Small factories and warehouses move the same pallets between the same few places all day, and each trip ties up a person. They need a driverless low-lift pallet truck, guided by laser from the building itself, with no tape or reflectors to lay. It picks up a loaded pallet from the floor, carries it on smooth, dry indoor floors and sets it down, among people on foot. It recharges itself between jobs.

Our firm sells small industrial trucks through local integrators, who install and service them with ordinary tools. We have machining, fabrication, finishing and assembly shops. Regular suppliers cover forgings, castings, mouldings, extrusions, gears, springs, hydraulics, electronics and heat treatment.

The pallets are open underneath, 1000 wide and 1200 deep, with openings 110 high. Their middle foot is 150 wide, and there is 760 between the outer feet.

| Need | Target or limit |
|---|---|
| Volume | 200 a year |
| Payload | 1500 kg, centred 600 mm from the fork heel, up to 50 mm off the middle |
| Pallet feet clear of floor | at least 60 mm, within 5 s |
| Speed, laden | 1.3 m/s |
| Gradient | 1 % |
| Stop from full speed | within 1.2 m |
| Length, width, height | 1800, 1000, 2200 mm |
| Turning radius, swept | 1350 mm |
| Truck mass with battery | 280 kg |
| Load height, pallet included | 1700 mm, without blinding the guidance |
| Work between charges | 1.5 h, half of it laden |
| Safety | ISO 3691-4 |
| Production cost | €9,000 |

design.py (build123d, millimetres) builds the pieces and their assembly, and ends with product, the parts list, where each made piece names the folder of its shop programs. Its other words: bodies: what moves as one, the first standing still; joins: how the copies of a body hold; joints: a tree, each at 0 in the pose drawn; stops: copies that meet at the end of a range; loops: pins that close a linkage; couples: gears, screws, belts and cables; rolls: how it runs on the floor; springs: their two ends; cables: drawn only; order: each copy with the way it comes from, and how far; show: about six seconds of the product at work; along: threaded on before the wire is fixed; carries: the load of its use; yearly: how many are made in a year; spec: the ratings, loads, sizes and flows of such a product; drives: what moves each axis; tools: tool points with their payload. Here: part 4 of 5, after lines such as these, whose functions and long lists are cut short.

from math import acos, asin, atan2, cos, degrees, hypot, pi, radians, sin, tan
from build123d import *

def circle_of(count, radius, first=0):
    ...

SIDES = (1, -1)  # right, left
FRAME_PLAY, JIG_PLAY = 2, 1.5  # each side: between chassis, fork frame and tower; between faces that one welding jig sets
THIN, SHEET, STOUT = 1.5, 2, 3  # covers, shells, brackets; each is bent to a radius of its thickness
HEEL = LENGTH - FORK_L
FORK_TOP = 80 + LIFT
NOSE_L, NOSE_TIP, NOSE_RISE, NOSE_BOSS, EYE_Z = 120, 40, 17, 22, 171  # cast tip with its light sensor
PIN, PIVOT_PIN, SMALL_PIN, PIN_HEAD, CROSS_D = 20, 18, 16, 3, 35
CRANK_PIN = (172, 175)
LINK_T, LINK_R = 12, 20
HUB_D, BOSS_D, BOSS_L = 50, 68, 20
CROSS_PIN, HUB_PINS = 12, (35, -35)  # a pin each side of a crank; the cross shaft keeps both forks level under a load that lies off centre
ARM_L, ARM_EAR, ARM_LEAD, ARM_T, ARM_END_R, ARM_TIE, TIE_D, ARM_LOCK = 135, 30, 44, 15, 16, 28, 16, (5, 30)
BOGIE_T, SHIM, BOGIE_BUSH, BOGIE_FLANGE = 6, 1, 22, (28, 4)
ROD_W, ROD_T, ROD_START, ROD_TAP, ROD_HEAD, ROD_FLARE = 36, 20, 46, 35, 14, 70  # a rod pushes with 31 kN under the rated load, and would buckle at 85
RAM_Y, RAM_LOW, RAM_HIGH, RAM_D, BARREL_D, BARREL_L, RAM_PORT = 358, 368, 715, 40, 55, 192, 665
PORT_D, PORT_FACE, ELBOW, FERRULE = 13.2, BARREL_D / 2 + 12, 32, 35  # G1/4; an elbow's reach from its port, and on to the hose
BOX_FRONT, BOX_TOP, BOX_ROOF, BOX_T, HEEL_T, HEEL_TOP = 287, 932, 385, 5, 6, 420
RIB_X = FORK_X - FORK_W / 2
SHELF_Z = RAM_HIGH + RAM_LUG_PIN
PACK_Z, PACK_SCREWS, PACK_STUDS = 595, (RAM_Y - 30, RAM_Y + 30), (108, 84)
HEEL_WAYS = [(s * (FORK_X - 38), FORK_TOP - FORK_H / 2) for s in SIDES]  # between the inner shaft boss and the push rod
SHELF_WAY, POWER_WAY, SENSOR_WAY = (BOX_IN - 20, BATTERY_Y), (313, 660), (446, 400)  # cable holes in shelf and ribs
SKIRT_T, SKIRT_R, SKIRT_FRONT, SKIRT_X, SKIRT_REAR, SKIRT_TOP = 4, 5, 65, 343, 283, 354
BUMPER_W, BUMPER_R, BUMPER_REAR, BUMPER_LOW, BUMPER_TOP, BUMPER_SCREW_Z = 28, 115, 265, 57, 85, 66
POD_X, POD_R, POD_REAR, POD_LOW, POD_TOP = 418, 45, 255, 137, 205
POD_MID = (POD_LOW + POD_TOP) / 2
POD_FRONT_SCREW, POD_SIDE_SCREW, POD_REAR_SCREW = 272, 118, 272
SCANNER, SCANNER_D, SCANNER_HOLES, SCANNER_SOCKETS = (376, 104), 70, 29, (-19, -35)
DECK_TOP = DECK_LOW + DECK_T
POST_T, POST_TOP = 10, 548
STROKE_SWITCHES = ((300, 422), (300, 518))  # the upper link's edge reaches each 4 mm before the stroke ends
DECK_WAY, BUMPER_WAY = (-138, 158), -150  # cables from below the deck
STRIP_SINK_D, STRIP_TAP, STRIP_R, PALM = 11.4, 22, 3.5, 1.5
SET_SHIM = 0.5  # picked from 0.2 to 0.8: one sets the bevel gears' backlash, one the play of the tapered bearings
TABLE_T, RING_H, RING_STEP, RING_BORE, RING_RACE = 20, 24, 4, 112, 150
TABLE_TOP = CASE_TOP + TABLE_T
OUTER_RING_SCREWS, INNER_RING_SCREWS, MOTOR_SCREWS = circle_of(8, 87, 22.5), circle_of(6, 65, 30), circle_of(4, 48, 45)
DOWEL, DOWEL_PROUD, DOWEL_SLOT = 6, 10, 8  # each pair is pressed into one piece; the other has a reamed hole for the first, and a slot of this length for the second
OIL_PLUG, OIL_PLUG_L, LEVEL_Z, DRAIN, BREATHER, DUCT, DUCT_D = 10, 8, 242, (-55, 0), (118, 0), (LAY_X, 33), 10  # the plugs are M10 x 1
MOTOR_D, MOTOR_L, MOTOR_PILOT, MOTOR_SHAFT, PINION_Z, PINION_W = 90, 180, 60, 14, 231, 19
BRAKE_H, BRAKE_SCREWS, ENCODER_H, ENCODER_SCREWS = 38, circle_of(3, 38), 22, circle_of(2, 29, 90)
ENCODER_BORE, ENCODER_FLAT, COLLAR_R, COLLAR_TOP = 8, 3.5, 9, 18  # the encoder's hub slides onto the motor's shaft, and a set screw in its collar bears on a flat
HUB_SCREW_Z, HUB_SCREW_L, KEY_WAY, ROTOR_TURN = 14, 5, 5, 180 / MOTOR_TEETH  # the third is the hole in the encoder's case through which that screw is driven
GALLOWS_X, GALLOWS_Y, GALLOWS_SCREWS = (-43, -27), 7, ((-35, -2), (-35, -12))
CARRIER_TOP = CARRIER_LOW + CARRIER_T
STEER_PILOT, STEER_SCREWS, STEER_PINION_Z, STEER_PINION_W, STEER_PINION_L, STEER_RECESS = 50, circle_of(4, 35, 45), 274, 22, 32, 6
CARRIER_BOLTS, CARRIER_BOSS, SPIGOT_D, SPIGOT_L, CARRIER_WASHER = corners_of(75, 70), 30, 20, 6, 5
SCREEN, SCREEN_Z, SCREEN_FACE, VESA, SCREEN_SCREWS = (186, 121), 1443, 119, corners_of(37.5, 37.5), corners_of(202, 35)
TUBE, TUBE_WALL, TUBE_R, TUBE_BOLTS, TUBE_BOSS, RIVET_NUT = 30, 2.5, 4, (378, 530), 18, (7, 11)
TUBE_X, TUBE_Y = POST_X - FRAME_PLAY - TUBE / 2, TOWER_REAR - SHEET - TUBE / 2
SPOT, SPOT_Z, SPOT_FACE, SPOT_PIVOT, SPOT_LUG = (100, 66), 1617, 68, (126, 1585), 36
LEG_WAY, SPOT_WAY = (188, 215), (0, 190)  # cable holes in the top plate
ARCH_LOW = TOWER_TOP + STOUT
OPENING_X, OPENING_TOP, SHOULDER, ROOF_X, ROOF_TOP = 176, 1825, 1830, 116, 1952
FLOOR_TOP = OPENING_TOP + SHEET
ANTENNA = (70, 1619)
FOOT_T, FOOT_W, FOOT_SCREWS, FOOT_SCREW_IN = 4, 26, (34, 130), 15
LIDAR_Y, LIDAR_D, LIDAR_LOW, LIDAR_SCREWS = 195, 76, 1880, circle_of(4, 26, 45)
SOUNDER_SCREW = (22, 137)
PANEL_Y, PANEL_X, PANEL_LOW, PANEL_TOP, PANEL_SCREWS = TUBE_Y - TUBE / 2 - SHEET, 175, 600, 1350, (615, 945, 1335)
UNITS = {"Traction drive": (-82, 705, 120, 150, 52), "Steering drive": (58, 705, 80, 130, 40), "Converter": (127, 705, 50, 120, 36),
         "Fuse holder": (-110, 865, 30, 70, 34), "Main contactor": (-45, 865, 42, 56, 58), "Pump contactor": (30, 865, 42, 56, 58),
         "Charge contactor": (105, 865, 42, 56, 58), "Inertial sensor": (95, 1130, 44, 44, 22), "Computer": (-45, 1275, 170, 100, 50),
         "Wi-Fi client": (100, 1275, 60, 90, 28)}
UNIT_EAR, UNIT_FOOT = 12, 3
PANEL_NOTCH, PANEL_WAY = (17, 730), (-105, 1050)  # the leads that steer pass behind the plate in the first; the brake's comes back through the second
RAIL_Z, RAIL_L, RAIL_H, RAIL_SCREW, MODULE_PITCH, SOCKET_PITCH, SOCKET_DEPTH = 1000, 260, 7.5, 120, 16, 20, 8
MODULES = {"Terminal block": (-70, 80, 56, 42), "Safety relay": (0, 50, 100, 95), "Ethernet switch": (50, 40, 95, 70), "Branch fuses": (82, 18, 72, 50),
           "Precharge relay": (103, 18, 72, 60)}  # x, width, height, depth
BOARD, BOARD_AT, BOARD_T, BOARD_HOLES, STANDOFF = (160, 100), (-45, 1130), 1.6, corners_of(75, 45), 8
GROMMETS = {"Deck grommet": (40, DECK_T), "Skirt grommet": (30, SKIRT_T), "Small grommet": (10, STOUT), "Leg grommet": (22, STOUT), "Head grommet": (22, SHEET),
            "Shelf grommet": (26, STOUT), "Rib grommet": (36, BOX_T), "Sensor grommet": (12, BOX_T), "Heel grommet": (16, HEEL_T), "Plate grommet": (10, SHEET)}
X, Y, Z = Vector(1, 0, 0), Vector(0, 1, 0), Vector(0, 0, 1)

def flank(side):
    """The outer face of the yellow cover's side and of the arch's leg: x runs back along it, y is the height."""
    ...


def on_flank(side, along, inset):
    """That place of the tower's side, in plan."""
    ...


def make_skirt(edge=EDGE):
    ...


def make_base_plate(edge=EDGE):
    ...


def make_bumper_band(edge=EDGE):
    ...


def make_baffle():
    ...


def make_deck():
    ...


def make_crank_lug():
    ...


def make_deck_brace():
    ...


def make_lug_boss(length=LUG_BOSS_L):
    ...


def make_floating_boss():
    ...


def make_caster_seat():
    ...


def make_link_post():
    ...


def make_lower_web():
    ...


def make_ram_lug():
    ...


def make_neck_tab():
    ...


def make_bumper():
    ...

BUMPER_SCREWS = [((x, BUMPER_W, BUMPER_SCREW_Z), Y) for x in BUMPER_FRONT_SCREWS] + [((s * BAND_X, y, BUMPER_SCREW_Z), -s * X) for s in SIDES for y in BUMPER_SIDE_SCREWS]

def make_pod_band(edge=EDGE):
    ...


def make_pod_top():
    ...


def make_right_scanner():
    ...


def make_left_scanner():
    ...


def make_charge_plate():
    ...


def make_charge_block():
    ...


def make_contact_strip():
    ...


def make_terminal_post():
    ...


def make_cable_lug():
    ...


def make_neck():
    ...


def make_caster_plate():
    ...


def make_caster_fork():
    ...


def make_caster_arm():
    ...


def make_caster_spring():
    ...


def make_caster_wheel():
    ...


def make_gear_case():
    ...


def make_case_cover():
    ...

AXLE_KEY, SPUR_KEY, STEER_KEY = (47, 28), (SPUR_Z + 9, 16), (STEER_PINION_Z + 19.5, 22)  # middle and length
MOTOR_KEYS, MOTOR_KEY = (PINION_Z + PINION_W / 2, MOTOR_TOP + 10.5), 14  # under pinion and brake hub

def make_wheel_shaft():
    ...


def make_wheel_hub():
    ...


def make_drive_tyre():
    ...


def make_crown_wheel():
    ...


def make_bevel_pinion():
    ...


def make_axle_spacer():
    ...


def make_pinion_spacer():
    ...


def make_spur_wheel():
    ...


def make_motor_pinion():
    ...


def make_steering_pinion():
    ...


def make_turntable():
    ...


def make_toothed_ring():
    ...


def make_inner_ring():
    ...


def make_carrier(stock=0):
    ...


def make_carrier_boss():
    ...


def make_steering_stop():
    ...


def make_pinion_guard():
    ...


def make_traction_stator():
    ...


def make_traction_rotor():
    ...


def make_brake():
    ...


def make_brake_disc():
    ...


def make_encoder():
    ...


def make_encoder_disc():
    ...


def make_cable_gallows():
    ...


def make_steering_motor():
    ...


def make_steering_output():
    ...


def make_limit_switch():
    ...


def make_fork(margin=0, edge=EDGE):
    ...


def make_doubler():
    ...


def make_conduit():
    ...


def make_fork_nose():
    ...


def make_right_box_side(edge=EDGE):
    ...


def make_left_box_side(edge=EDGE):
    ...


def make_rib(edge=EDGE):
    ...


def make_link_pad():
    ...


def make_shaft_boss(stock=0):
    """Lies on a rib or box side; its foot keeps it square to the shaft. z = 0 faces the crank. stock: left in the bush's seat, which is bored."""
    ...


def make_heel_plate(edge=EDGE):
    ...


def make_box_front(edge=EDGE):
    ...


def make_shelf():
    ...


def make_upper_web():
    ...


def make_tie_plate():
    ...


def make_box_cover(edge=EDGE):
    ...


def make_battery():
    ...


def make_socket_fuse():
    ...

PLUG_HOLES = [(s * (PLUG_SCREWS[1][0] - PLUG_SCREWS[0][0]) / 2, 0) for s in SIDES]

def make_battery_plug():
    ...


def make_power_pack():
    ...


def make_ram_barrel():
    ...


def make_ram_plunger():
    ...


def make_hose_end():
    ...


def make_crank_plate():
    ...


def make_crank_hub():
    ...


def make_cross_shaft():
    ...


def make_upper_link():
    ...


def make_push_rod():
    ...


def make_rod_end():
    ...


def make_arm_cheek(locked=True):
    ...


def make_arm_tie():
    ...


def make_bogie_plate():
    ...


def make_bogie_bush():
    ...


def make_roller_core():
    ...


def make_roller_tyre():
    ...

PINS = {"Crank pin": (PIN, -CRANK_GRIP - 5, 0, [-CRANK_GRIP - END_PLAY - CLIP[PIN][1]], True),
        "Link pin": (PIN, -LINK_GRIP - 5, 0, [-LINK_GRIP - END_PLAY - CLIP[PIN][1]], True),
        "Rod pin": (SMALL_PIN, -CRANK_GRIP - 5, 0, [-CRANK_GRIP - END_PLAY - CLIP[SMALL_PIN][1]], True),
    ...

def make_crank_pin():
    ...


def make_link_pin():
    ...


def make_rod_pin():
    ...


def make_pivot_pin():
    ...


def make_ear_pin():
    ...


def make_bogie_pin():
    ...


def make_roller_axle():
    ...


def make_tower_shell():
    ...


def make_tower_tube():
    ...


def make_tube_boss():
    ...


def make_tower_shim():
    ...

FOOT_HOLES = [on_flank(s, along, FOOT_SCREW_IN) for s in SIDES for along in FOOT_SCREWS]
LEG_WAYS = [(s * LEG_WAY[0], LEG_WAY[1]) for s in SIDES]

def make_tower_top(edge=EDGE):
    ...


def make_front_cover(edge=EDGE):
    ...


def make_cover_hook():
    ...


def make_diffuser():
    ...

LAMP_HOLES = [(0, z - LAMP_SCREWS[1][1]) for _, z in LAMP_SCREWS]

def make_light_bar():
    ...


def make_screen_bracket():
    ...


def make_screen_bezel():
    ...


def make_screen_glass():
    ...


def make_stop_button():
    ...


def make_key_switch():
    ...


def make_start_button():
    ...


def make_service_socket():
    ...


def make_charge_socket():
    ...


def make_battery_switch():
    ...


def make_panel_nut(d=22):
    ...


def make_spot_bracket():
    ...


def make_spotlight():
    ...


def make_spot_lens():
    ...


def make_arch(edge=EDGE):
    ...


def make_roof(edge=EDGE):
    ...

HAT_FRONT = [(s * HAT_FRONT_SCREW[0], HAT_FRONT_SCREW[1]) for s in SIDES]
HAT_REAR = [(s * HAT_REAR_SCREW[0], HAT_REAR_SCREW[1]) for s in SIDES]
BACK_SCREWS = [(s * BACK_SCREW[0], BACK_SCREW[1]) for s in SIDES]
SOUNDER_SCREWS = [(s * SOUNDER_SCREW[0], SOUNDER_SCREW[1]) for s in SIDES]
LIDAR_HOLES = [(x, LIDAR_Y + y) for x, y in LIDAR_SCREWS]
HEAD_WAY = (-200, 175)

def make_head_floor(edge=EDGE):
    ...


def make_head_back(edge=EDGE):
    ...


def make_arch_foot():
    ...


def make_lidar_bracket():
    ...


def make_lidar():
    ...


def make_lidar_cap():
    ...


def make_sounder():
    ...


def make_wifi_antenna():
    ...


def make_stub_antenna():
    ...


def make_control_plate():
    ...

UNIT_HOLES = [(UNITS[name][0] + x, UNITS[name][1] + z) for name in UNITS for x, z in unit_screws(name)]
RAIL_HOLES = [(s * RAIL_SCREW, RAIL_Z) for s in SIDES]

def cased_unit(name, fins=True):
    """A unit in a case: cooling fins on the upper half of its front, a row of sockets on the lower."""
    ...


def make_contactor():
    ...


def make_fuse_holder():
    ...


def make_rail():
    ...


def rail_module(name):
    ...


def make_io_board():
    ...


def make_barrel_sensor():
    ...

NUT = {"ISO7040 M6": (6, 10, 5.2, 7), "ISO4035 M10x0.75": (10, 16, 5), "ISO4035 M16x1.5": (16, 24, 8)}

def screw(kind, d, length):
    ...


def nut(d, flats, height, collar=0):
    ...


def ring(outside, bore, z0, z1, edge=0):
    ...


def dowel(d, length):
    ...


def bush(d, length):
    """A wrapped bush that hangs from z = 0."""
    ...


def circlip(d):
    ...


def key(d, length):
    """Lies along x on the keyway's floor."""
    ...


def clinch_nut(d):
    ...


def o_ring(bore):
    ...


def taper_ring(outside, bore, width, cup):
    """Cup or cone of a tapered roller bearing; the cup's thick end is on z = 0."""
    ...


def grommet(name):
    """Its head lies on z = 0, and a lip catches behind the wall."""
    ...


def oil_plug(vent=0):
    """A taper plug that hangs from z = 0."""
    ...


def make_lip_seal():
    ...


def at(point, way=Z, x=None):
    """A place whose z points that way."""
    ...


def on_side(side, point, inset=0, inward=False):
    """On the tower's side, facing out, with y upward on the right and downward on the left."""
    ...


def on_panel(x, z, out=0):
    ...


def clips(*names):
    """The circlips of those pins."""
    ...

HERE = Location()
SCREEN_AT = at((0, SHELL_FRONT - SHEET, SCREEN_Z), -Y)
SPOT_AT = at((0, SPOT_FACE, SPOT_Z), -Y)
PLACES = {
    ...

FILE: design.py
    "Screen screw": [SCREEN_AT * at((*p, -SHEET), -Z) for p in VESA], "Bracket screw": [SCREEN_AT * Pos(*p) for p in SCREEN_SCREWS],
    "Spot bracket": [Pos(0, SPOT_PIVOT[0], ARCH_LOW)], "Spot screw": [Pos(0, SPOT_PIVOT[0], ARCH_LOW + SHEET)], "Spotlight": [SPOT_AT], "Spot lens": [SPOT_AT],
    "Spot bolt": [at((SPOT_LUG / 2 + SHEET, *SPOT_PIVOT), X)], "Spot nut": [at((-SPOT_LUG / 2 - SHEET, *SPOT_PIVOT), -X)],
    # arch
    "Arch": [HERE], "Roof": [HERE], "Head back": [HERE], "Lidar bracket": [HERE], "Head floor": [Pos(0, 0, OPENING_TOP)],
    "Arch foot": [at((*on_flank(s, 0, FOOT_SCREW_IN), ARCH_LOW), Z, flank(s).x_dir) for s in SIDES], "Foot screw": [at((*p, ARCH_LOW + FOOT_T)) for p in FOOT_HOLES],
    "Back screw": [at((*p, OPENING_TOP - THIN), -Z) for p in BACK_SCREWS],
    "Front hat screw": [at((*p, OPENING_TOP), -Z) for p in HAT_FRONT], "Rear hat screw": [at((*p, FLOOR_TOP + STOUT)) for p in HAT_REAR],
    "Hat nut": [at((*p, OPENING_TOP), -Z) for p in HAT_REAR], "Bracket nut": [at((*p, FLOOR_TOP + STOUT)) for p in HAT_FRONT], "Floor nut": [at((*p, FLOOR_TOP)) for p in BACK_SCREWS],
    "Lidar": [Pos(0, LIDAR_Y, LIDAR_LOW)], "Lidar cap": [Pos(0, LIDAR_Y, LIDAR_LOW)], "Lidar screw": [at((*p, LIDAR_LOW - STOUT), -Z) for p in LIDAR_HOLES],
    "Sounder": [Pos(0, SOUNDER_SCREW[1], LIDAR_LOW - STOUT)], "Sounder screw": [at((*p, LIDAR_LOW)) for p in SOUNDER_SCREWS],
    "Wi-Fi antenna": [on_side(-1, ANTENNA) * Rot(0, 0, 180)], "Stub antenna": [on_side(1, ANTENNA)],
    "Antenna nut": [on_side(s, ANTENNA, SHEET, inward=True) for s in SIDES],
    # cable holes
    "Deck grommet": [at((*DECK_WAY, DECK_TOP))], "Skirt grommet": [at((s * SKIRT_X, *CRANK_PIN), s * X) for s in SIDES],
    "Small grommet": [at((BUMPER_WAY, BUMPER_W + STOUT, BUMPER_SCREW_Z), Y), at((*SPOT_WAY, ARCH_LOW))], "Leg grommet": [at((*p, ARCH_LOW)) for p in LEG_WAYS],
    "Head grommet": [at((*HEAD_WAY, OPENING_TOP), -Z)], "Shelf grommet": [at((*SHELF_WAY, SHELF_Z + STOUT))], "Rib grommet": [at((RIB_X + BOX_T, *POWER_WAY), X)],
    "Sensor grommet": [at((s * (RIB_X + BOX_T), *SENSOR_WAY), s * X) for s in SIDES], "Heel grommet": [at((x, HEEL - HEEL_T, z), -Y) for x, z in HEEL_WAYS],
    "Plate grommet": [on_panel(*PANEL_WAY)],
    # controls
    "Control plate": [on_panel(0, 0, -SHEET)], "Plate screw": [on_panel(s * TUBE_X, z) for s in SIDES for z in PANEL_SCREWS],
    **{name: [on_panel(*size[:2])] for name, size in UNITS.items()}, "Unit screw": [on_panel(*p, UNIT_FOOT) for p in UNIT_HOLES],
    "Rail": [on_panel(0, RAIL_Z)], "Rail screw": [on_panel(*p, 1) for p in RAIL_HOLES], "Unit nut": [at((x, PANEL_Y + SHEET, z), Y) for x, z in UNIT_HOLES + RAIL_HOLES],
    **{name: [on_panel(size[0], RAIL_Z)] for name, size in MODULES.items()},
    "Standoff": [on_panel(*BOARD_AT, -SHEET) * Pos(*p) for p in BOARD_HOLES], "IO board": [on_panel(*BOARD_AT, STANDOFF - SHEET)],
    "Board screw": [on_panel(*BOARD_AT, STANDOFF - SHEET + BOARD_T) * Pos(*p) for p in BOARD_HOLES],
}
PLACES.update({"Pin clip": clips("Crank pin", "Link pin"), "Rod clip": clips("Rod pin"), "Axle clip": clips("Roller axle"), "Pivot clip": clips("Pivot pin")})

# Cap screws are class 8.8. Those of the drive unit, its carrier, the casters, tower and power pack go in with a sealing thread locker
SCREWS = {"Neck screw": "ISO7380 M5x8", "Bumper screw": "ISO4762 M5x12", "Caster screw": "ISO4762 M8x16", "Pod screw": "ISO7380 M6x12", "Scanner screw": "ISO7380 M4x10",
          "Scanner lug screw": "ISO7380 M5x10", "Strip screw": "ISO10642 M5x16", "Terminal screw": "ISO10642 M5x16", "Block screw": "ISO7380 M5x40", "Charge plate screw": "ISO7380 M6x14",
          "Case screw": "ISO4762 M6x16", "Axle screw": "ISO7380 M8x20", "Wheel screw": "ISO4762 M8x20", "Table screw": "ISO4762 M8x25", "Motor screw": "ISO4762 M6x20",
          "Pinion screw": "ISO7380 M5x12", "Brake screw": "ISO4762 M5x45", "Encoder screw": "ISO7380 M3x8", "Outer ring screw": "ISO4762 M8x30", "Inner ring screw": "ISO4762 M8x25",
          "Limit screw": "ISO4762 M4x16", "Steering screw": "ISO4762 M5x16", "Carrier screw": "ISO4762 M12x30", "Gallows screw": "ISO7380 M4x10", "Box cover screw": "ISO7380 M5x8",
          "Battery screw": "ISO4762 M6x10", "Plug screw": "ISO7380 M4x12", "Pack screw": "ISO4762 M8x20", "Tower bolt": "ISO4762 M10x30", "Cover screw": "ISO7380 M5x8",
          "Lamp screw": "ISO7380 M3x12", "Screen screw": "ISO7380 M4x8", "Bracket screw": "ISO7380 M4x6", "Spot screw": "ISO7380 M5x8", "Spot bolt": "ISO7380 M6x50",
          "Foot screw": "ISO4762 M6x12", "Back screw": "ISO4762 M4x6", "Front hat screw": "ISO4762 M6x10", "Rear hat screw": "ISO4762 M6x30", "Lidar screw": "ISO4762 M4x10",
          "Sounder screw": "ISO7380 M4x10", "Plate screw": "ISO7380 M5x12", "Unit screw": "ISO7380 M4x8", "Rail screw": "ISO7380 M4x6", "Board screw": "ISO7380 M3x6",
          "Lug screw": "ISO4762 M6x12", "Fuse screw": "ISO7380 M4x8", "Hub screw": f"ISO4026 M3x{HUB_SCREW_L}"}
NUTS = {"Rod nut": "ISO4035 M16x1.5", "Spot nut": "ISO7040 M6", "Hat nut": "ISO7040 M6", "Antenna nut": "ISO4035 M10x0.75"}
CLINCHED = {"Skirt nut": (6, "Skirt"), "Shelf nut": (6, "Shelf"), "Foot nut": (6, "Tower top"), "Bracket nut": (6, "Lidar bracket"), "Cover nut": (5, "Tower shell"), "Top nut": (5, "Tower top"),
            "Lip nut": (4, "Tower shell"), "Floor nut": (4, "Head floor"), "Unit nut": (4, "Control plate")}  # thread and sheet


def copies(name, piece=None):
    """Every copy of a piece in its place. Screws and nuts are drawn from their standard's name."""
    if name in SCREWS:
        kind, size = SCREWS[name].split(" M")
        piece = screw(kind, *map(int, size.split("x")))
    if name in NUTS:
        piece = nut(*NUT[NUTS[name]])
    if name in CLINCHED:
        piece = clinch_nut(CLINCHED[name][0])
    return [place * piece for place in PLACES[name]]


if __name__ == "__main__":
    assembly = Compound(children=[
        *copies("Skirt", make_skirt()),  # Skirt
        *copies("Bumper band", make_bumper_band()),  # Bumper band
        *copies("Bumper", make_bumper()),  # Bumper
        *copies("Neck", make_neck()),  # Neck

        *copies("Base plate", make_base_plate()),  # Base plate
        *copies("Deck", make_deck()),  # Deck
        *copies("Baffle", make_baffle()),  # Baffle
        *copies("Crank lug", make_crank_lug()),  # Crank lug
        *copies("Deck brace", make_deck_brace()),  # Deck brace
        *copies("Lug boss", make_lug_boss()),  # Lug boss
        *copies("Floating boss", make_floating_boss()),  # Floating boss
        *copies("Caster seat", make_caster_seat()),  # Caster seat
        *copies("Link post", make_link_post()),  # Link post
        *copies("Lower web", make_lower_web()),  # Lower web
        *copies("Ram lug", make_ram_lug()),  # Ram lug
        *copies("Neck tab", make_neck_tab()),  # Neck tab
        *copies("Neck screw"),  # Neck screw
        *copies("Bumper screw"),  # Bumper screw
        *copies("Caster plate", make_caster_plate()),  # Caster plate
        *copies("Caster fork", make_caster_fork()),  # Caster fork
        *copies("Caster arm", make_caster_arm()),  # Caster arm
        *copies("Caster spring", make_caster_spring()),  # Caster spring
        *copies("Caster wheel", make_caster_wheel()),  # Caster wheel
        *copies("Caster screw"),  # Caster screw
        *copies("Pod band", make_pod_band()),  # Pod band
        *copies("Pod top", make_pod_top()),  # Pod top
        *copies("Pod screw"),  # Pod screw
        *copies("Right scanner", make_right_scanner()),  # Right scanner
        *copies("Left scanner", make_left_scanner()),  # Left scanner
        *copies("Scanner screw"),  # Scanner screw
        *copies("Scanner lug screw"),  # Scanner lug screw
        *copies("Charge plate", make_charge_plate()),  # Charge plate
        *copies("Charge block", make_charge_block()),  # Charge block
        *copies("Contact strip", make_contact_strip()),  # Contact strip
        *copies("Strip screw"),  # Strip screw
        *copies("Terminal screw"),  # Terminal screw
        *copies("Terminal post", make_terminal_post()),  # Terminal post
        *copies("Cable lug", make_cable_lug()),  # Cable lug
        *copies("Lug washer", ring(14, 6.4, 0, PALM)),  # Lug washer
        *copies("Lug screw"),  # Lug screw
        *copies("Block screw"),  # Block screw
        *copies("Charge plate screw"),  # Charge plate screw
        *copies("Skirt nut"),  # Skirt nut
        *copies("Stroke switch", make_barrel_sensor()),  # Stroke switch
        *copies("Gear case", make_gear_case()),  # Gear case
        *copies("Case cover", make_case_cover()),  # Case cover
        *copies("Case screw"),  # Case screw
        *copies("Oil plug", oil_plug()),  # Oil plug
        *copies("Breather", oil_plug(vent=2)),  # Breather
        *copies("Lip seal", make_lip_seal()),  # Lip seal
        *copies("Wheel shaft", make_wheel_shaft()),  # Wheel shaft
        *copies("Wheel hub", make_wheel_hub()),  # Wheel hub
        *copies("Drive tyre", make_drive_tyre()),  # Drive tyre
        *copies("Inner bearing cup", taper_ring(55, 30, 17, True)),  # Inner bearing cup
        *copies("Inner bearing cone", taper_ring(55, 30, 17, False)),  # Inner bearing cone
        *copies("Outer bearing cup", taper_ring(47, 25, 15, True)),  # Outer bearing cup
        *copies("Outer bearing cone", taper_ring(47, 25, 15, False)),  # Outer bearing cone
        *copies("Crown shim", ring(42, 30.1, 0, SET_SHIM)),  # Crown shim
        *copies("Cup shim", ring(46.9, 37, 0, SET_SHIM)),  # Cup shim
        *copies("Cover seal", o_ring(126)),  # Cover seal
        *copies("Crown key", key(30, AXLE_KEY[1])),  # Crown key
        *copies("Crown wheel", make_crown_wheel()),  # Crown wheel
        *copies("Axle spacer", make_axle_spacer()),  # Axle spacer
        *copies("Axle washer", ring(30, 8.4, 0, 2)),  # Axle washer
        *copies("Axle screw"),  # Axle screw
        *copies("Wheel screw"),  # Wheel screw
        *copies("Bevel pinion", make_bevel_pinion()),  # Bevel pinion
        *copies("Pinion bearing inner", ring(28.6, 20, 0, 14)),  # Pinion bearing inner
        *copies("Pinion bearing outer", ring(47, 28.7, 0, 14, 0.3)),  # Pinion bearing outer
        *copies("Pinion spacer", make_pinion_spacer()),  # Pinion spacer
        *copies("Spur wheel", make_spur_wheel()),  # Spur wheel
        *copies("Spur key", key(20, SPUR_KEY[1])),  # Spur key
        *copies("Table dowel", dowel(DOWEL, 20)),  # Table dowel
        *copies("Turntable", make_turntable()),  # Turntable
        *copies("Steering dog", dowel(10, 30)),  # Steering dog
        *copies("Table screw"),  # Table screw
        *copies("Traction stator", make_traction_stator()),  # Traction stator
        *copies("Traction rotor", make_traction_rotor()),  # Traction rotor
        *copies("Motor screw"),  # Motor screw
        *copies("Motor pinion", make_motor_pinion()),  # Motor pinion
        *copies("Steering pinion", make_steering_pinion()),  # Steering pinion
        *copies("Motor key", key(MOTOR_SHAFT, MOTOR_KEY)),  # Motor key
        *copies("Pinion key", key(MOTOR_SHAFT, STEER_KEY[1])),  # Pinion key
        *copies("Pinion washer", ring(20, 5.3, 0, 1.5)),  # Pinion washer
        *copies("Pinion screw"),  # Pinion screw
        *copies("Brake", make_brake()),  # Brake
        *copies("Brake disc", make_brake_disc()),  # Brake disc
        *copies("Brake screw"),  # Brake screw
        *copies("Encoder", make_encoder()),  # Encoder
        *copies("Encoder disc", make_encoder_disc()),  # Encoder disc
        *copies("Encoder screw"),  # Encoder screw
        *copies("Hub screw"),  # Hub screw
        *copies("Cable gallows", make_cable_gallows()),  # Cable gallows
        *copies("Gallows screw"),  # Gallows screw
        *copies("Ring dowel", dowel(DOWEL, 30)),  # Ring dowel
        *copies("Toothed ring", make_toothed_ring()),  # Toothed ring
        *copies("Inner ring", make_inner_ring()),  # Inner ring
        *copies("Outer ring screw"),  # Outer ring screw
        *copies("Inner ring screw"),  # Inner ring screw
        *copies("Carrier", make_carrier()),  # Carrier
        *copies("Pinion guard", make_pinion_guard()),  # Pinion guard
        *copies("Carrier boss", make_carrier_boss()),  # Carrier boss
        *copies("Steering stop", make_steering_stop()),  # Steering stop
        *copies("Limit switch", make_limit_switch()),  # Limit switch
        *copies("Limit screw"),  # Limit screw
        *copies("Steering motor", make_steering_motor()),  # Steering motor
        *copies("Steering output", make_steering_output()),  # Steering output
        *copies("Steering screw"),  # Steering screw
        *copies("Carrier washer", ring(35, 13, 0, CARRIER_WASHER)),  # Carrier washer
        *copies("Carrier screw"),  # Carrier screw
        *copies("Fork", make_fork()),  # Fork
        *copies("Fork nose", make_fork_nose()),  # Fork nose
        *copies("Doubler", make_doubler()),  # Doubler
        *copies("Conduit", make_conduit()),  # Conduit
        *copies("Right box side", make_right_box_side()),  # Right box side
        *copies("Left box side", make_left_box_side()),  # Left box side
        *copies("Rib", make_rib()),  # Rib
        *copies("Link pad", make_link_pad()),  # Link pad
        *copies("Shaft boss", make_shaft_boss()),  # Shaft boss
        *copies("Heel plate", make_heel_plate()),  # Heel plate
        *copies("Box front", make_box_front()),  # Box front
        *copies("Shelf", make_shelf()),  # Shelf
        *copies("Box cover", make_box_cover()),  # Box cover
        *copies("Upper web", make_upper_web()),  # Upper web
        *copies("Tie plate", make_tie_plate()),  # Tie plate
        *copies("Shelf nut"),  # Shelf nut
        *copies("Box cover screw"),  # Box cover screw
        *copies("Battery", make_battery()),  # Battery
        *copies("Battery screw"),  # Battery screw
        *copies("Battery plug", make_battery_plug()),  # Battery plug
        *copies("Plug screw"),  # Plug screw
        *copies("Charge socket", make_charge_socket()),  # Charge socket
        *copies("Battery switch", make_battery_switch()),  # Battery switch
        *copies("Socket nut", make_panel_nut(16)),  # Socket nut
        *copies("Socket fuse", make_socket_fuse()),  # Socket fuse
        *copies("Fuse screw"),  # Fuse screw
        *copies("Power pack", make_power_pack()),  # Power pack
        *copies("Pack screw"),  # Pack screw
        *copies("Pallet sensor", make_barrel_sensor()),  # Pallet sensor
        *copies("Sensor nut", make_panel_nut(12)),  # Sensor nut
        *copies("Ram barrel", make_ram_barrel()),  # Ram barrel
        *copies("Ram plunger", make_ram_plunger()),  # Ram plunger
        *copies("Hose end", make_hose_end()),  # Hose end
        *copies("Crank plate", make_crank_plate()),  # Crank plate
        *copies("Crank hub", make_crank_hub()),  # Crank hub
        *copies("Cross shaft", make_cross_shaft()),  # Cross shaft
        *copies("Cross pin", ring(CROSS_PIN, 7, 0, HUB_D, 0.5)),  # Cross pin
        *copies("Shaft bush", bush(CROSS_D, BOSS_L)),  # Shaft bush
        *copies("Lug bush", bush(PIN, 20)),  # Lug bush
        *copies("Floating bush", bush(PIN, 15)),  # Floating bush
        *copies("Upper link", make_upper_link()),  # Upper link
        *copies("Link bush", bush(PIN, LINK_T)),  # Link bush
        *copies("Crank pin", make_crank_pin()),  # Crank pin
        *copies("Link pin", make_link_pin()),  # Link pin
        *copies("Link shim", ring(28, 20.1, 0, FRAME_PLAY)),  # Link shim
        *copies("Rod pin", make_rod_pin()),  # Rod pin
        *copies("Push rod", make_push_rod()),  # Push rod
        *copies("Rod end", make_rod_end()),  # Rod end
        *copies("Rod nut"),  # Rod nut
        *copies("Ear pin", make_ear_pin()),  # Ear pin
        *copies("Arm cheek", make_arm_cheek()),  # Arm cheek
        *copies("Arm tie", make_arm_tie()),  # Arm tie
        *copies("Pivot bush", bush(PIVOT_PIN, ARM_T)),  # Pivot bush
        *copies("Ear bush", bush(SMALL_PIN, ARM_T)),  # Ear bush
        *copies("Bogie bush", make_bogie_bush()),  # Bogie bush
        *copies("Pivot pin", make_pivot_pin()),  # Pivot pin
        *copies("Bogie pin", make_bogie_pin()),  # Bogie pin
        *copies("Bogie plate", make_bogie_plate()),  # Bogie plate
        *copies("Lock pin", ring(ARM_LOCK[0], 3, 0, ARM_LOCK[1], 0.3)),  # Lock pin
        *copies("Roller core", make_roller_core()),  # Roller core
        *copies("Roller tyre", make_roller_tyre()),  # Roller tyre
        *copies("Roller axle", make_roller_axle()),  # Roller axle
        *copies("Roller bearing inner", ring(28.6, 20, 0, 14)),  # Roller bearing inner
        *copies("Roller bearing outer", ring(47, 28.7, 0, 14, 0.3)),  # Roller bearing outer
        *copies("Roller shim", ring(28, 20.1, 0, SHIM)),  # Roller shim
        *copies("Tower shell", make_tower_shell()),  # Tower shell
        *copies("Front cover", make_front_cover()),  # Front cover
        *copies("Cover hook", make_cover_hook()),  # Cover hook
        *copies("Tower top", make_tower_top()),  # Tower top
        *copies("Tower tube", make_tower_tube()),  # Tower tube
        *copies("Tower bolt"),  # Tower bolt
        *copies("Tower shim", make_tower_shim()),  # Tower shim
        *copies("Tube boss", make_tube_boss()),  # Tube boss
        *copies("Rivet nut", ring(RIVET_NUT[0], 5, -RIVET_NUT[1], 0)),  # Rivet nut
        *copies("Foot nut"),  # Foot nut
        *copies("Top nut"),  # Top nut
        *copies("Lip nut"),  # Lip nut
        *copies("Cover nut"),  # Cover nut
        *copies("Cover screw"),  # Cover screw
        *copies("Diffuser", make_diffuser()),  # Diffuser
        *copies("Light bar", make_light_bar()),  # Light bar
        *copies("Lamp screw"),  # Lamp screw
        *copies("Stop button", make_stop_button()),  # Stop button
        *copies("Key switch", make_key_switch()),  # Key switch
        *copies("Start button", make_start_button()),  # Start button
        *copies("Service socket", make_service_socket()),  # Service socket
        *copies("Panel nut", make_panel_nut()),  # Panel nut
        *copies("Screen bracket", make_screen_bracket()),  # Screen bracket
        *copies("Screen bezel", make_screen_bezel()),  # Screen bezel
        *copies("Screen glass", make_screen_glass()),  # Screen glass
        *copies("Screen screw"),  # Screen screw
        *copies("Bracket screw"),  # Bracket screw
        *copies("Spot bracket", make_spot_bracket()),  # Spot bracket
        *copies("Spot screw"),  # Spot screw
        *copies("Spotlight", make_spotlight()),  # Spotlight
        *copies("Spot lens", make_spot_lens()),  # Spot lens
        *copies("Spot bolt"),  # Spot bolt
        *copies("Spot nut"),  # Spot nut
        *copies("Arch", make_arch()),  # Arch
        *copies("Roof", make_roof()),  # Roof
        *copies("Head back", make_head_back()),  # Head back
        *copies("Lidar bracket", make_lidar_bracket()),  # Lidar bracket
        *copies("Head floor", make_head_floor()),  # Head floor
        *copies("Arch foot", make_arch_foot()),  # Arch foot
        *copies("Foot screw"),  # Foot screw
        *copies("Back screw"),  # Back screw
        *copies("Front hat screw"),  # Front hat screw
        *copies("Rear hat screw"),  # Rear hat screw
        *copies("Hat nut"),  # Hat nut
        *copies("Bracket nut"),  # Bracket nut
        *copies("Floor nut"),  # Floor nut
        *copies("Lidar", make_lidar()),  # Lidar
        *copies("Lidar cap", make_lidar_cap()),  # Lidar cap
        *copies("Lidar screw"),  # Lidar screw
        *copies("Sounder", make_sounder()),  # Sounder
        *copies("Sounder screw"),  # Sounder screw
        *copies("Wi-Fi antenna", make_wifi_antenna()),  # Wi-Fi antenna
        *copies("Stub antenna", make_stub_antenna()),  # Stub antenna
        *copies("Antenna nut"),  # Antenna nut
        *copies("Deck grommet", grommet("Deck grommet")),  # Deck grommet
        *copies("Skirt grommet", grommet("Skirt grommet")),  # Skirt grommet
        *copies("Small grommet", grommet("Small grommet")),  # Small grommet
        *copies("Leg grommet", grommet("Leg grommet")),  # Leg grommet
        *copies("Head grommet", grommet("Head grommet")),  # Head grommet
        *copies("Shelf grommet", grommet("Shelf grommet")),  # Shelf grommet
        *copies("Rib grommet", grommet("Rib grommet")),  # Rib grommet
        *copies("Sensor grommet", grommet("Sensor grommet")),  # Sensor grommet
        *copies("Heel grommet", grommet("Heel grommet")),  # Heel grommet
        *copies("Plate grommet", grommet("Plate grommet")),  # Plate grommet
        *copies("Control plate", make_control_plate()),  # Control plate
        *copies("Plate screw"),  # Plate screw
        *copies("Traction drive", cased_unit("Traction drive")),  # Traction drive
        *copies("Steering drive", cased_unit("Steering drive")),  # Steering drive
        *copies("Converter", cased_unit("Converter")),  # Converter
        *copies("Fuse holder", make_fuse_holder()),  # Fuse holder
        *copies("Main contactor", make_contactor()),  # Main contactor
        *copies("Pump contactor", make_contactor()),  # Pump contactor
        *copies("Charge contactor", make_contactor()),  # Charge contactor
        *copies("Inertial sensor", cased_unit("Inertial sensor", fins=False)),  # Inertial sensor
        *copies("Computer", cased_unit("Computer")),  # Computer
        *copies("Wi-Fi client", cased_unit("Wi-Fi client", fins=False)),  # Wi-Fi client
        *copies("Unit screw"),  # Unit screw
        *copies("Rail", make_rail()),  # Rail
        *copies("Rail screw"),  # Rail screw
        *copies("Unit nut"),  # Unit nut
        *copies("Terminal block", rail_module("Terminal block")),  # Terminal block
        *copies("Safety relay", rail_module("Safety relay")),  # Safety relay
        *copies("Ethernet switch", rail_module("Ethernet switch")),  # Ethernet switch
        *copies("Branch fuses", rail_module("Branch fuses")),  # Branch fuses
        *copies("Precharge relay", rail_module("Precharge relay")),  # Precharge relay
        *copies("Standoff", ring(4.2, 3, 0, STANDOFF)),  # Standoff
        *copies("IO board", make_io_board()),  # IO board
        *copies("Board screw"),  # Board screw
        *copies("Pin clip", circlip(PIN)),  # Pin clip
        *copies("Rod clip", circlip(SMALL_PIN)),  # Rod clip
        *copies("Axle clip", circlip(PIN)),  # Axle clip
        *copies("Pivot clip", circlip(PIVOT_PIN)),  # Pivot clip
    ])


# ---------------------------------------------------------------- The product
BLACK, YELLOW, ZINC, STEEL, ALU = "#1b1b20 paint", "#f2a900 paint", "zinc steel", "steel", "aluminium"
S235, S355, DC01, C45 = "mild steel S235", "structural steel S355", "steel DC01", "steel C45"


def made(material, finish, *names, **more):
    return {name: {"folder": name.lower().replace(" ", "_"), "material": material, "finish": finish, **more} for name in names}


def bought(what, finish, grams=None, **more):
    return {"bought": what, "finish": finish, **({"grams": grams} if grams else {}), **more}


def tapped(d, points, z0, z1):
    return [{"male": False, "d": d, "pitch": PITCH[d], "from": [x, y, z0], "to": [x, y, z1]} for x, y in points]


def thread(male, d, pitch, start, end):
    return {"male": male, "d": d, "pitch": pitch, "from": list(start), "to": list(end)}


def stem(d, pitch, z0=0, z1=-14):
    return [thread(True, d, pitch, (0, 0, z0), (0, 0, z1))]


def scanner_threads(side):
    x, y, z = POD_X - STOUT - SCANNER[0], POD_SIDE_SCREW - SCANNER[1], POD_MID - POD_TOP + STOUT
    return tapped(4, circle_of(4, SCANNER_HOLES), 0, -10) + [thread(False, 5, 0.8, (side * x, y, z), (side * (x - 10), y, z))]


PITCH, PIPE_PITCH = {3: 0.5, 4: 0.7, 5: 0.8, 6: 1, 8: 1.25}, round(25.4 / 19, 3)
MOTOR = "servo motor 48 V 1200 W, 3.8 Nm, peak 9.5 Nm, 3000 rpm, face mounted, with shaft seal"
GEARMOTOR = "servo motor 48 V 200 W with planetary gearbox 50:1 and absolute encoder"
BRAKE, ENCODER = "spring-applied brake 2.5 Nm with hand release, 24 V 25 W", "hollow-shaft encoder 2500 lines, 5 V"
SLEWING, BEVELS = "four-point slewing bearing 112 x 204 x 28, sealed, 100 teeth of module 2, two dowel holes in each ring", "matched bevel gear set, module 2, 9:59, case hardened"
RAM = "single-acting hydraulic cylinder 40 x 115, 20 MPa, eye ends, G1/4 port with hose burst valve"
CASTER = "spring-loaded swivel castor 75 x 32, polyurethane, 250 kg; 200 N at its height of 110, 30 N/mm, 14 of travel"
LIDAR, SCANNER_NAME = "navigation lidar 360 degrees, 40 m, 24 V 8 W", "obstacle laser scanner 270 degrees with switched warning fields, stop fields to 3 m and Ethernet, 24 V 4 W"
TOUCH, SPOT_NAME = "7 inch touch screen 6 W, fed over its USB-C lead, VESA 75", "oval LED warning spotlight 24 V 10 W"
SHAFT_END = PINION_Z - TABLE_TOP + 0.5
OUTPUT_END = STEER_PINION_Z + STEER_RECESS + 0.5 - CARRIER_TOP

PIECES = {
    **made(S235, BLACK, "Skirt", "Base plate", "Bumper band", "Baffle", "Caster seat", "Neck tab", "Pod band", "Pod top", "Charge plate", "Box front", "Shelf",
           "Tower tube", "Tower top", "Arch foot", "Lidar bracket", "Steering stop", "Pinion guard", "Tie plate", "Conduit", "Tube boss", "Cable gallows"),
    **made(S355, BLACK, "Deck", "Deck brace", "Crank lug", "Lug boss", "Floating boss", "Lower web", "Ram lug", "Carrier", "Carrier boss", "Fork", "Doubler", "Right box side", "Left box side", "Rib",
           "Link pad", "Shaft boss", "Heel plate", "Upper web", "Crank plate", "Crank hub", "Upper link", "Arm cheek", "Arm tie"),
    **made(S355, BLACK, "Link post", threads=[thread(False, 12, 1, (*p, 0), (*p, POST_T)) for p in STROKE_SWITCHES]),
    **made(S355, ZINC, "Bogie plate"), **made(S355, ZINC, "Push rod", threads=[thread(False, 16, 1.5, (0, 0, ROD_START), (0, 0, ROD_START + ROD_TAP - 5))]),
    **made(DC01, BLACK, "Neck", "Tower shell", "Screen bracket", "Arch", "Roof", "Head floor", "Head back"),
    **made(DC01, YELLOW, "Front cover", "Cover hook", "Box cover"),
    **made(C45, STEEL, "Axle spacer", "Pinion spacer", "Roller core"),
    **made("alloy steel 42CrMo4", STEEL, "Wheel shaft", "Cross shaft", *PINS), **made("case-hardening steel 16MnCr5", STEEL, "Spur wheel", "Motor pinion", "Steering pinion"),
    **made("cast steel", BLACK, "Fork nose", threads=[thread(False, 12, 1, (0, NOSE_L, EYE_Z - FORK_TOP), (0, NOSE_L - NOSE_BOSS, EYE_Z - FORK_TOP))]),
    **made("cast iron", "dark grey paint", "Gear case", "Wheel hub"),
    **made("aluminium 6061-T6", ALU, "Case cover", "Turntable"), **made("rubber", "#e07b1a rubber", "Drive tyre", "Roller tyre"),  # the treads are cast polyurethane of 95 Shore A
    **made("acetal (POM)", "#12b878 plastic", "Charge block"), **made("copper", "nickel", "Contact strip"), **made("acrylic", "#ece8ff plastic", "Diffuser"),
    **made("stainless steel 304", "stainless steel", "Spot bracket"), **made("galvanised steel DX51D", ZINC, "Control plate"),
    **made("brass C360", "nickel", "Terminal post"), **made("FR4", "green plastic", "IO board"),
    **{name: {"bought": size} for name, size in (SCREWS | NUTS).items()},
    **{name: {"bought": SCREWS[name], "finish": "blackened steel"} for name in ("Neck screw", "Back screw")},
    **{name: {"bought": SCREWS[name], "finish": ZINC} for name in ("Pod screw", "Scanner screw", "Scanner lug screw", "Strip screw", "Terminal screw", "Block screw", "Charge plate screw",
                                                                   "Plug screw", "Cover screw", "Lamp screw", "Box cover screw", "Front hat screw", "Rear hat screw", "Spot bolt")},
    **{name: {"bought": f"CLINCH M{d}"} for name, (d, _) in CLINCHED.items()},
    "Rivet nut": bought("blind rivet nut M5, flush head", ZINC, threads=tapped(5, [(0, 0)], 0, -RIVET_NUT[1])),
    "Cover seal": {"bought": "ORING 126x2", "material": "rubber NBR"}, "Standoff": {"bought": "STANDOFF M3x8"},
    "Table dowel": {"bought": "ISO2338 6x20"}, "Ring dowel": {"bought": "ISO2338 6x30"}, "Steering dog": {"bought": "ISO2338 10x30"},
    "Oil plug": bought("taper plug DIN 906 M10x1", ZINC, threads=stem(OIL_PLUG, 1, 0, -OIL_PLUG_L)),
    "Breather": bought("flush breather plug M10x1 with sintered filter", "brass", threads=stem(OIL_PLUG, 1, 0, -OIL_PLUG_L)),
    **{name: {"bought": "BEARING 6204"} for name in ("Pinion bearing inner", "Pinion bearing outer", "Roller bearing inner", "Roller bearing outer")},
    "Inner bearing cup": bought("tapered roller bearing 32006", STEEL, 60), "Inner bearing cone": bought("tapered roller bearing 32006", STEEL, 110),
    "Outer bearing cup": bought("tapered roller bearing 32005", STEEL, 40), "Outer bearing cone": bought("tapered roller bearing 32005", STEEL, 70),
    "Lip seal": bought("shaft seal 35 x 47 x 7", "black rubber", 8, material="rubber NBR"),
    "Crown key": bought("parallel key DIN 6885 A 8x7x28", STEEL), "Spur key": bought("parallel key DIN 6885 A 6x6x16", STEEL), "Motor key": bought("parallel key DIN 6885 A 5x5x14", STEEL),
    "Pinion key": bought("parallel key DIN 6885 A 5x5x22", STEEL), "Crown shim": bought("shim washer DIN 988 30x42x0.5", STEEL), "Cup shim": bought("shim washer DIN 988 37x47x0.5", STEEL),
    "Axle washer": bought("large washer 8.4 x 30 x 2", ZINC), "Pinion washer": bought("large washer 5.3 x 20 x 1.5", ZINC), "Carrier washer": bought("hardened thick washer DIN 6340 13", "blackened steel"),
    "Roller shim": bought("shim washer DIN 988 20x28x1", STEEL), "Cross pin": bought("spring pin ISO 8752 12x50", "blackened steel"),
    "Link shim": bought("shim washer DIN 988 20x28x2", STEEL),  # picked to suit the frames, so that the circlip finds its groove
    "Lock pin": bought("spring pin ISO 8752 5x30", "blackened steel"), "Lug washer": bought("conical spring washer DIN 6796 6", ZINC),
    "Tower shim": bought("slotted shim 30 x 30 x 2, slot 11", "stainless steel", material="stainless steel 304"),
    "Bogie bush": bought("self-lubricating flanged bush 16x22x10, flange 28x4", "bronze", material="phosphor bronze"),
    **{name: bought(f"wrapped plain bush {size}, PTFE lined", "bronze", material="phosphor bronze") for name, size in
       (("Lug bush", "20x23x20"), ("Floating bush", "20x23x15"), ("Shaft bush", "35x39x20"), ("Link bush", "20x23x12"), ("Pivot bush", "18x20x15"), ("Ear bush", "16x18x15"))},
    **{name: bought(f"circlip DIN 471 {size}", "blackened steel", material="spring steel", flexible=True) for name, size in
       (("Pin clip", "20x1.2"), ("Axle clip", "20x1.2"), ("Pivot clip", "18x1.2"), ("Rod clip", "16x1"))},
    "Rod end": bought("heavy-duty rod end ISO 12240-4 K 16, steel on steel, M16x1.5, 60 kN static", ZINC, 230, threads=stem(16, 1.5, 26, 66)),
    "Crown wheel": bought(BEVELS, STEEL, 860), "Bevel pinion": bought(BEVELS, STEEL, 290),
    "Toothed ring": bought(SLEWING, STEEL, 2100), "Inner ring": bought(SLEWING, STEEL, 1400, threads=tapped(8, INNER_RING_SCREWS, RING_H + RING_STEP, RING_STEP)),
    "Traction stator": bought(MOTOR, ALU, 4200, threads=tapped(5, BRAKE_SCREWS, MOTOR_L, MOTOR_L - 12)),
    "Traction rotor": bought(MOTOR, STEEL, 1700, threads=tapped(5, [(0, 0)], SHAFT_END, SHAFT_END + 14)),
    "Brake": bought(BRAKE, ZINC, 1100, threads=tapped(3, ENCODER_SCREWS, BRAKE_H, BRAKE_H - 9) + tapped(4, GALLOWS_SCREWS, BRAKE_H, BRAKE_H - 9)),
    "Brake disc": bought(BRAKE, STEEL, 120),
    "Encoder": bought(ENCODER, "black plastic", 70), "Encoder disc": bought(ENCODER, STEEL, 15, threads=[thread(False, 3, PITCH[3], *[(0, r, HUB_SCREW_Z) for r in (COLLAR_R, ENCODER_BORE / 2)])]),
    "Steering motor": bought(GEARMOTOR, "black paint", 1900), "Steering output": bought(GEARMOTOR, STEEL, 250, threads=tapped(5, [(0, 0)], OUTPUT_END, OUTPUT_END + 14)),
    "Limit switch": bought("flat inductive proximity switch 24 V, senses at 4 mm", "orange plastic", 25),
    "Stroke switch": bought("flush inductive proximity switch M12x1, 24 V, senses at 6 mm", "nickel", 25, threads=stem(12, 1, 0, 34)),
    "Pallet sensor": bought("photoelectric sensor M12x1, 24 V", "nickel", 25, threads=stem(12, 1, 0, 34)),
    "Caster plate": bought(CASTER, ZINC, 330), "Caster fork": bought(CASTER, ZINC, 400), "Caster wheel": bought(CASTER, "#e07b1a plastic", 380),
    "Caster arm": bought(CASTER, ZINC, 220), "Caster spring": bought(CASTER, "blackened steel", 18, material="spring steel"),
    "Hose end": bought("adjustable hose elbow G1/4, crimped on hose 1SC DN6, 22 MPa", ZINC, 70, threads=stem(PORT_D, PIPE_PITCH, 0, -10)),
    "Ram barrel": bought(RAM, "black paint", 1700, material=S355, threads=[thread(False, PORT_D, PIPE_PITCH, *[(x - PORT_FACE, 0, RAM_PORT - RAM_HIGH) for x in (0, 11)])]),
    "Ram plunger": bought(RAM, "chrome", 1900, material=C45),
    "Power pack": bought("hydraulic power pack 48 V 800 W, 2.7 l/min, 1 l tank, check valve, 17 MPa relief, 24 V lowering valve with flow control", ALU, 7000,
                         threads=[thread(False, 8, 1.25, (0, y - RAM_Y, 0), (18, y - RAM_Y, 0)) for y in PACK_SCREWS] + [thread(False, PORT_D, PIPE_PITCH, (0, 0, 0), (12, 0, 0))]),
    "Battery": bought("lithium iron phosphate battery 48 V 23 Ah with protection, 80 A fuse, thermistor and CAN", "#2a4f9a paint", 12000),
    "Cable lug": bought("tubular cable lug 10 mm2, M6", "tin", material="copper"),
    "Battery plug": bought("keyed battery connector SB50, 75 A on 10 mm2", "grey plastic", 90, threads=tapped(4, PLUG_HOLES, 0, 16)),
    "Bumper": bought("pressure-sensitive safety edge 28 x 28 on its rail, bent to a U", "#202024 rubber", 900, material="rubber EPDM",
                     threads=[thread(False, 5, 0.8, p, Vector(p) - way * 12) for p, way in BUMPER_SCREWS]),
    "Right scanner": bought(SCANNER_NAME + ", right hand", "black plastic", 300, threads=scanner_threads(1)),
    "Left scanner": bought(SCANNER_NAME + ", left hand", "black plastic", 300, threads=scanner_threads(-1)),
    "Lidar": bought(LIDAR, "#16303a plastic", 520, threads=tapped(4, LIDAR_SCREWS, 0, 9)), "Lidar cap": bought(LIDAR, "#7db4e0 plastic", 40),
    "Sounder": bought("voice sounder 24 V 5 W", "black plastic", 120, threads=tapped(4, [(x, 0) for x, _ in SOUNDER_SCREWS], 0, -9)),
    "Wi-Fi antenna": bought("blade antenna 2.4 and 5 GHz, bulkhead M10", "black plastic", 25, threads=stem(10, 0.75, 0, -11)),
    "Stub antenna": bought("stub antenna for the radio pendant, bulkhead M10", "black plastic", 20, threads=stem(10, 0.75, 0, -11)),
    "Screen bezel": bought(TOUCH, "black plastic", 500, threads=tapped(4, VESA, 0, 9)), "Screen glass": bought(TOUCH, "#cfe0f0 plastic", 60),
    "Spotlight": bought(SPOT_NAME, "black paint", 330), "Spot lens": bought(SPOT_NAME, "chrome", 25),
    "Light bar": bought("blue LED light bar 24 V 5 W", ALU, 90, threads=tapped(3, LAMP_HOLES, 0, -8)),
    "Stop button": bought("emergency stop button 22 mm, two break contacts, 24 V 3 A", "#d81e1e plastic", 55, threads=stem(22, 1.5)),
    "Key switch": bought("key switch 22 mm, 48 V 6 A", "nickel", 60, threads=stem(22, 1.5)),
    "Start button": bought("lit reset button 22 mm, 24 V", "nickel", 35, threads=stem(22, 1.5)),
    "Service socket": bought("capped panel socket 22 mm for pendant or Ethernet", "nickel", 45, threads=stem(22, 1.5)),
    "Charge socket": bought("panel socket 16 mm with flap, 48 V 10 A", "nickel", 30, threads=stem(16, 1)),
    "Socket fuse": bought("fuse 15 A 80 V in its holder, with a 20 A blocking diode", "black plastic", 50),
    "Battery switch": bought("battery wake button 16 mm", "nickel", 20, threads=stem(16, 1)),
    "Panel nut": bought("panel nut M22x1.5", "nickel", 7, threads=[thread(False, 22, 1.5, (0, 0, 0), (0, 0, 4))]),
    "Socket nut": bought("panel nut M16x1", "nickel", 5, threads=[thread(False, 16, 1, (0, 0, 0), (0, 0, 4))]),
    "Sensor nut": bought("lock nut M12x1", "nickel", 4, threads=[thread(False, 12, 1, (0, 0, 0), (0, 0, 4))]),
    "Traction drive": bought("servo drive 48 V 35 A, peak 80 A, CAN, safe torque off", "black paint", 900),
    "Steering drive": bought("servo drive 48 V 8 A, peak 20 A, CAN, safe torque off", "black paint", 400),
    "Converter": bought("DC-DC converter 48 V to 24 V 8 A, common 0 V, current limited", ALU, 380), "Fuse holder": bought("slow fuse 63 A 80 V in its holder", "black plastic", 110),
    **{name: bought("DC contactor 48 V 100 A with mirror contact, coil 24 V 5 W", "black plastic", 190) for name in ("Main contactor", "Pump contactor", "Charge contactor")},
    "Inertial sensor": bought("inertial sensor, CAN, 24 V", "orange paint", 70), "Computer": bought("fanless navigation computer 24 V 30 W", ALU, 950),
    "Wi-Fi client": bought("Wi-Fi client and pendant receiver 24 V 5 W", "grey paint", 200),
    **{name: bought(f"snap-in grommet for a hole of {hole} in {wall} mm", "black rubber", material="rubber EPDM") for name, (hole, wall) in GROMMETS.items()},
    "Rail": bought("top-hat rail EN 60715 35 x 7.5", ZINC, 85),
    "Terminal block": bought("rail-mounted distribution block 125 A, with clip", "grey plastic", 200),
    "Safety relay": bought("programmable safety relay 24 V: 20 inputs, speed monitor, instant and delayed two-channel outputs, Ethernet, with rail clip", "yellow plastic", 350),
    "Ethernet switch": bought("eight-port Ethernet switch 24 V 4 W, feeds 24 V over two of its ports, with rail clip", "grey paint", 280),
    "Branch fuses": bought("two-pole fuse terminal with fuses of 6 A and 16 A, 80 V, with rail clip", "grey plastic", 60),
    "Precharge relay": bought("precharge relay 80 V 6 A with a resistor of 10 ohm, coil 24 V, with rail clip", "grey plastic", 90),
}


def named(name, *numbers):
    """Those copies of a piece, or all of them."""
    return [f"{name}-{n}" for n in numbers or range(1, len(PLACES[name]) + 1)]


def every(*names):
    return [copy for name in names for copy in named(name)]


def share(k, parts, *names):
    """The k-th of so many equal shares of these pieces' copies."""
    return [copy for name in names for copy in named(name)[k * len(PLACES[name]) // parts:(k + 1) * len(PLACES[name]) // parts]]


def joined(how, first, second):
    """Joins the copies of two lists in their order, the shorter one's each to several."""
    first, second = [named(v) if isinstance(v, str) else v for v in (first, second)]
    count = max(len(first), len(second))
    return [[first[k * len(first) // count], second[k * len(second) // count], how] for k in range(count)]


def put(what, way=None, travel=0):
    what = named(what) if isinstance(what, str) else what
    return {"put": what, "from": list(way), "travel": travel} if travel else {"put": what}


def lead(what, *moves):
    """A step of several straight moves, from the place outward."""
    return {"put": what, "path": [list(move) for move in moves]}


def fit(what, travel, way=1):
    """Steps that bring each copy in along its own axis."""
    steps = {}
    for copy in named(what) if isinstance(what, str) else what:
        name, number = copy.rsplit("-", 1)
        steps.setdefault(tuple(round(way * v, 4) + 0 for v in PLACES[name][int(number) - 1].z_axis.direction), []).append(copy)
    return [put(names, axis, travel) for axis, names in steps.items()]


def screws(*names):
    return [step for name in names for step in fit(name, int(SCREWS[name].rsplit("x")[-1]) + 12 if name in SCREWS else 35)]


def group(name, *steps):
    return {"group": name, "steps": list(steps)}


HANDS = ((0, "right", 1), (1, "left", -1))
BOX_SIDES = every("Right box side", "Left box side")
BODIES = {
    "chassis": every("Skirt"),
    "drive unit": every("Gear case", "Case cover", "Case screw", "Cover seal", "Lip seal", "Cup shim", "Inner bearing cup", "Outer bearing cup", "Pinion bearing outer", "Table dowel", "Turntable", "Steering dog",
                        "Table screw", "Traction stator", "Motor screw", "Brake", "Brake screw", "Encoder", "Encoder screw", "Toothed ring", "Outer ring screw", "Oil plug", "Breather", "Cable gallows",
                        "Gallows screw") + named("Ring dowel", 1, 2),
    "drive wheel": every("Wheel shaft", "Wheel hub", "Drive tyre", "Wheel screw", "Inner bearing cone", "Outer bearing cone", "Crown shim", "Crown key", "Crown wheel", "Axle spacer", "Axle washer", "Axle screw"),
    "pinion shaft": every("Bevel pinion", "Pinion bearing inner", "Pinion spacer", "Spur wheel", "Spur key"),
    "traction rotor": every("Traction rotor", "Motor pinion", "Motor key", "Brake disc", "Encoder disc", "Hub screw") + share(0, 2, "Pinion washer", "Pinion screw"),
    "steering pinion": every("Steering output", "Steering pinion", "Pinion key") + share(1, 2, "Pinion washer", "Pinion screw"),
    "cranks": every("Crank plate", "Crank hub", "Cross shaft", "Cross pin", "Rod pin", "Rod clip") + share(0, 2, "Crank pin") + named("Pin clip", 1, 2),
    "forks": every("Fork", "Fork nose", "Doubler", "Conduit", "Shelf nut", "Right box side", "Left box side", "Rib", "Link pad", "Shaft boss", "Shaft bush", "Heel plate", "Box front", "Shelf", "Upper web", "Box cover",
                   "Box cover screw", "Battery", "Battery screw", "Battery plug", "Plug screw", "Charge socket", "Battery switch", "Socket nut", "Power pack", "Pack screw",
                   "Socket fuse", "Fuse screw", "Pallet sensor", "Pivot pin", "Pivot clip", "Shelf grommet", "Rib grommet", "Sensor grommet", "Heel grommet")
    + named("Tie plate", 1, 2) + named("Hose end", 1) + named("Sensor nut", 1, 2, 3) + named("Ram lug", 3, 4) + named("Crank pin", 4) + named("Link pin", 2, 4) + named("Link shim", 2, 4) + named("Pin clip", 4, 6, 8),
    "ram barrel": every("Ram barrel") + named("Hose end", 2), "ram plunger": every("Ram plunger"),
    **{f"{hand} link": share(k, 2, "Upper link", "Link bush") for k, hand, _ in HANDS},
    **{f"{hand} rod": share(k, 2, "Push rod", "Rod end", "Rod nut", "Ear pin") for k, hand, _ in HANDS},
    **{f"{hand} arm": share(k, 2, "Arm cheek", "Arm tie", "Pivot bush", "Ear bush", "Bogie pin", "Lock pin") for k, hand, _ in HANDS},
    **{f"{hand} bogie": share(k, 2, "Bogie plate", "Bogie bush", "Roller axle", "Axle clip", "Roller shim", "Roller bearing inner") for k, hand, _ in HANDS},
    **{f"roller {k + 1}": share(k, 4, "Roller core", "Roller tyre", "Roller bearing outer") for k in range(4)},
    **{f"{hand} caster": share(k, 2, "Caster fork", "Caster spring") for k, hand, _ in HANDS},
    **{f"{hand} caster arm": share(k, 2, "Caster arm") for k, hand, _ in HANDS},
    **{f"{hand} caster wheel": share(k, 2, "Caster wheel") for k, hand, _ in HANDS},
}

def hinge(name, on, moves, point, axis=X, **more):
    return {"name": name, "type": "hinge", "on": on, "moves": moves, "at": list(point), "axis": list(axis), **more}
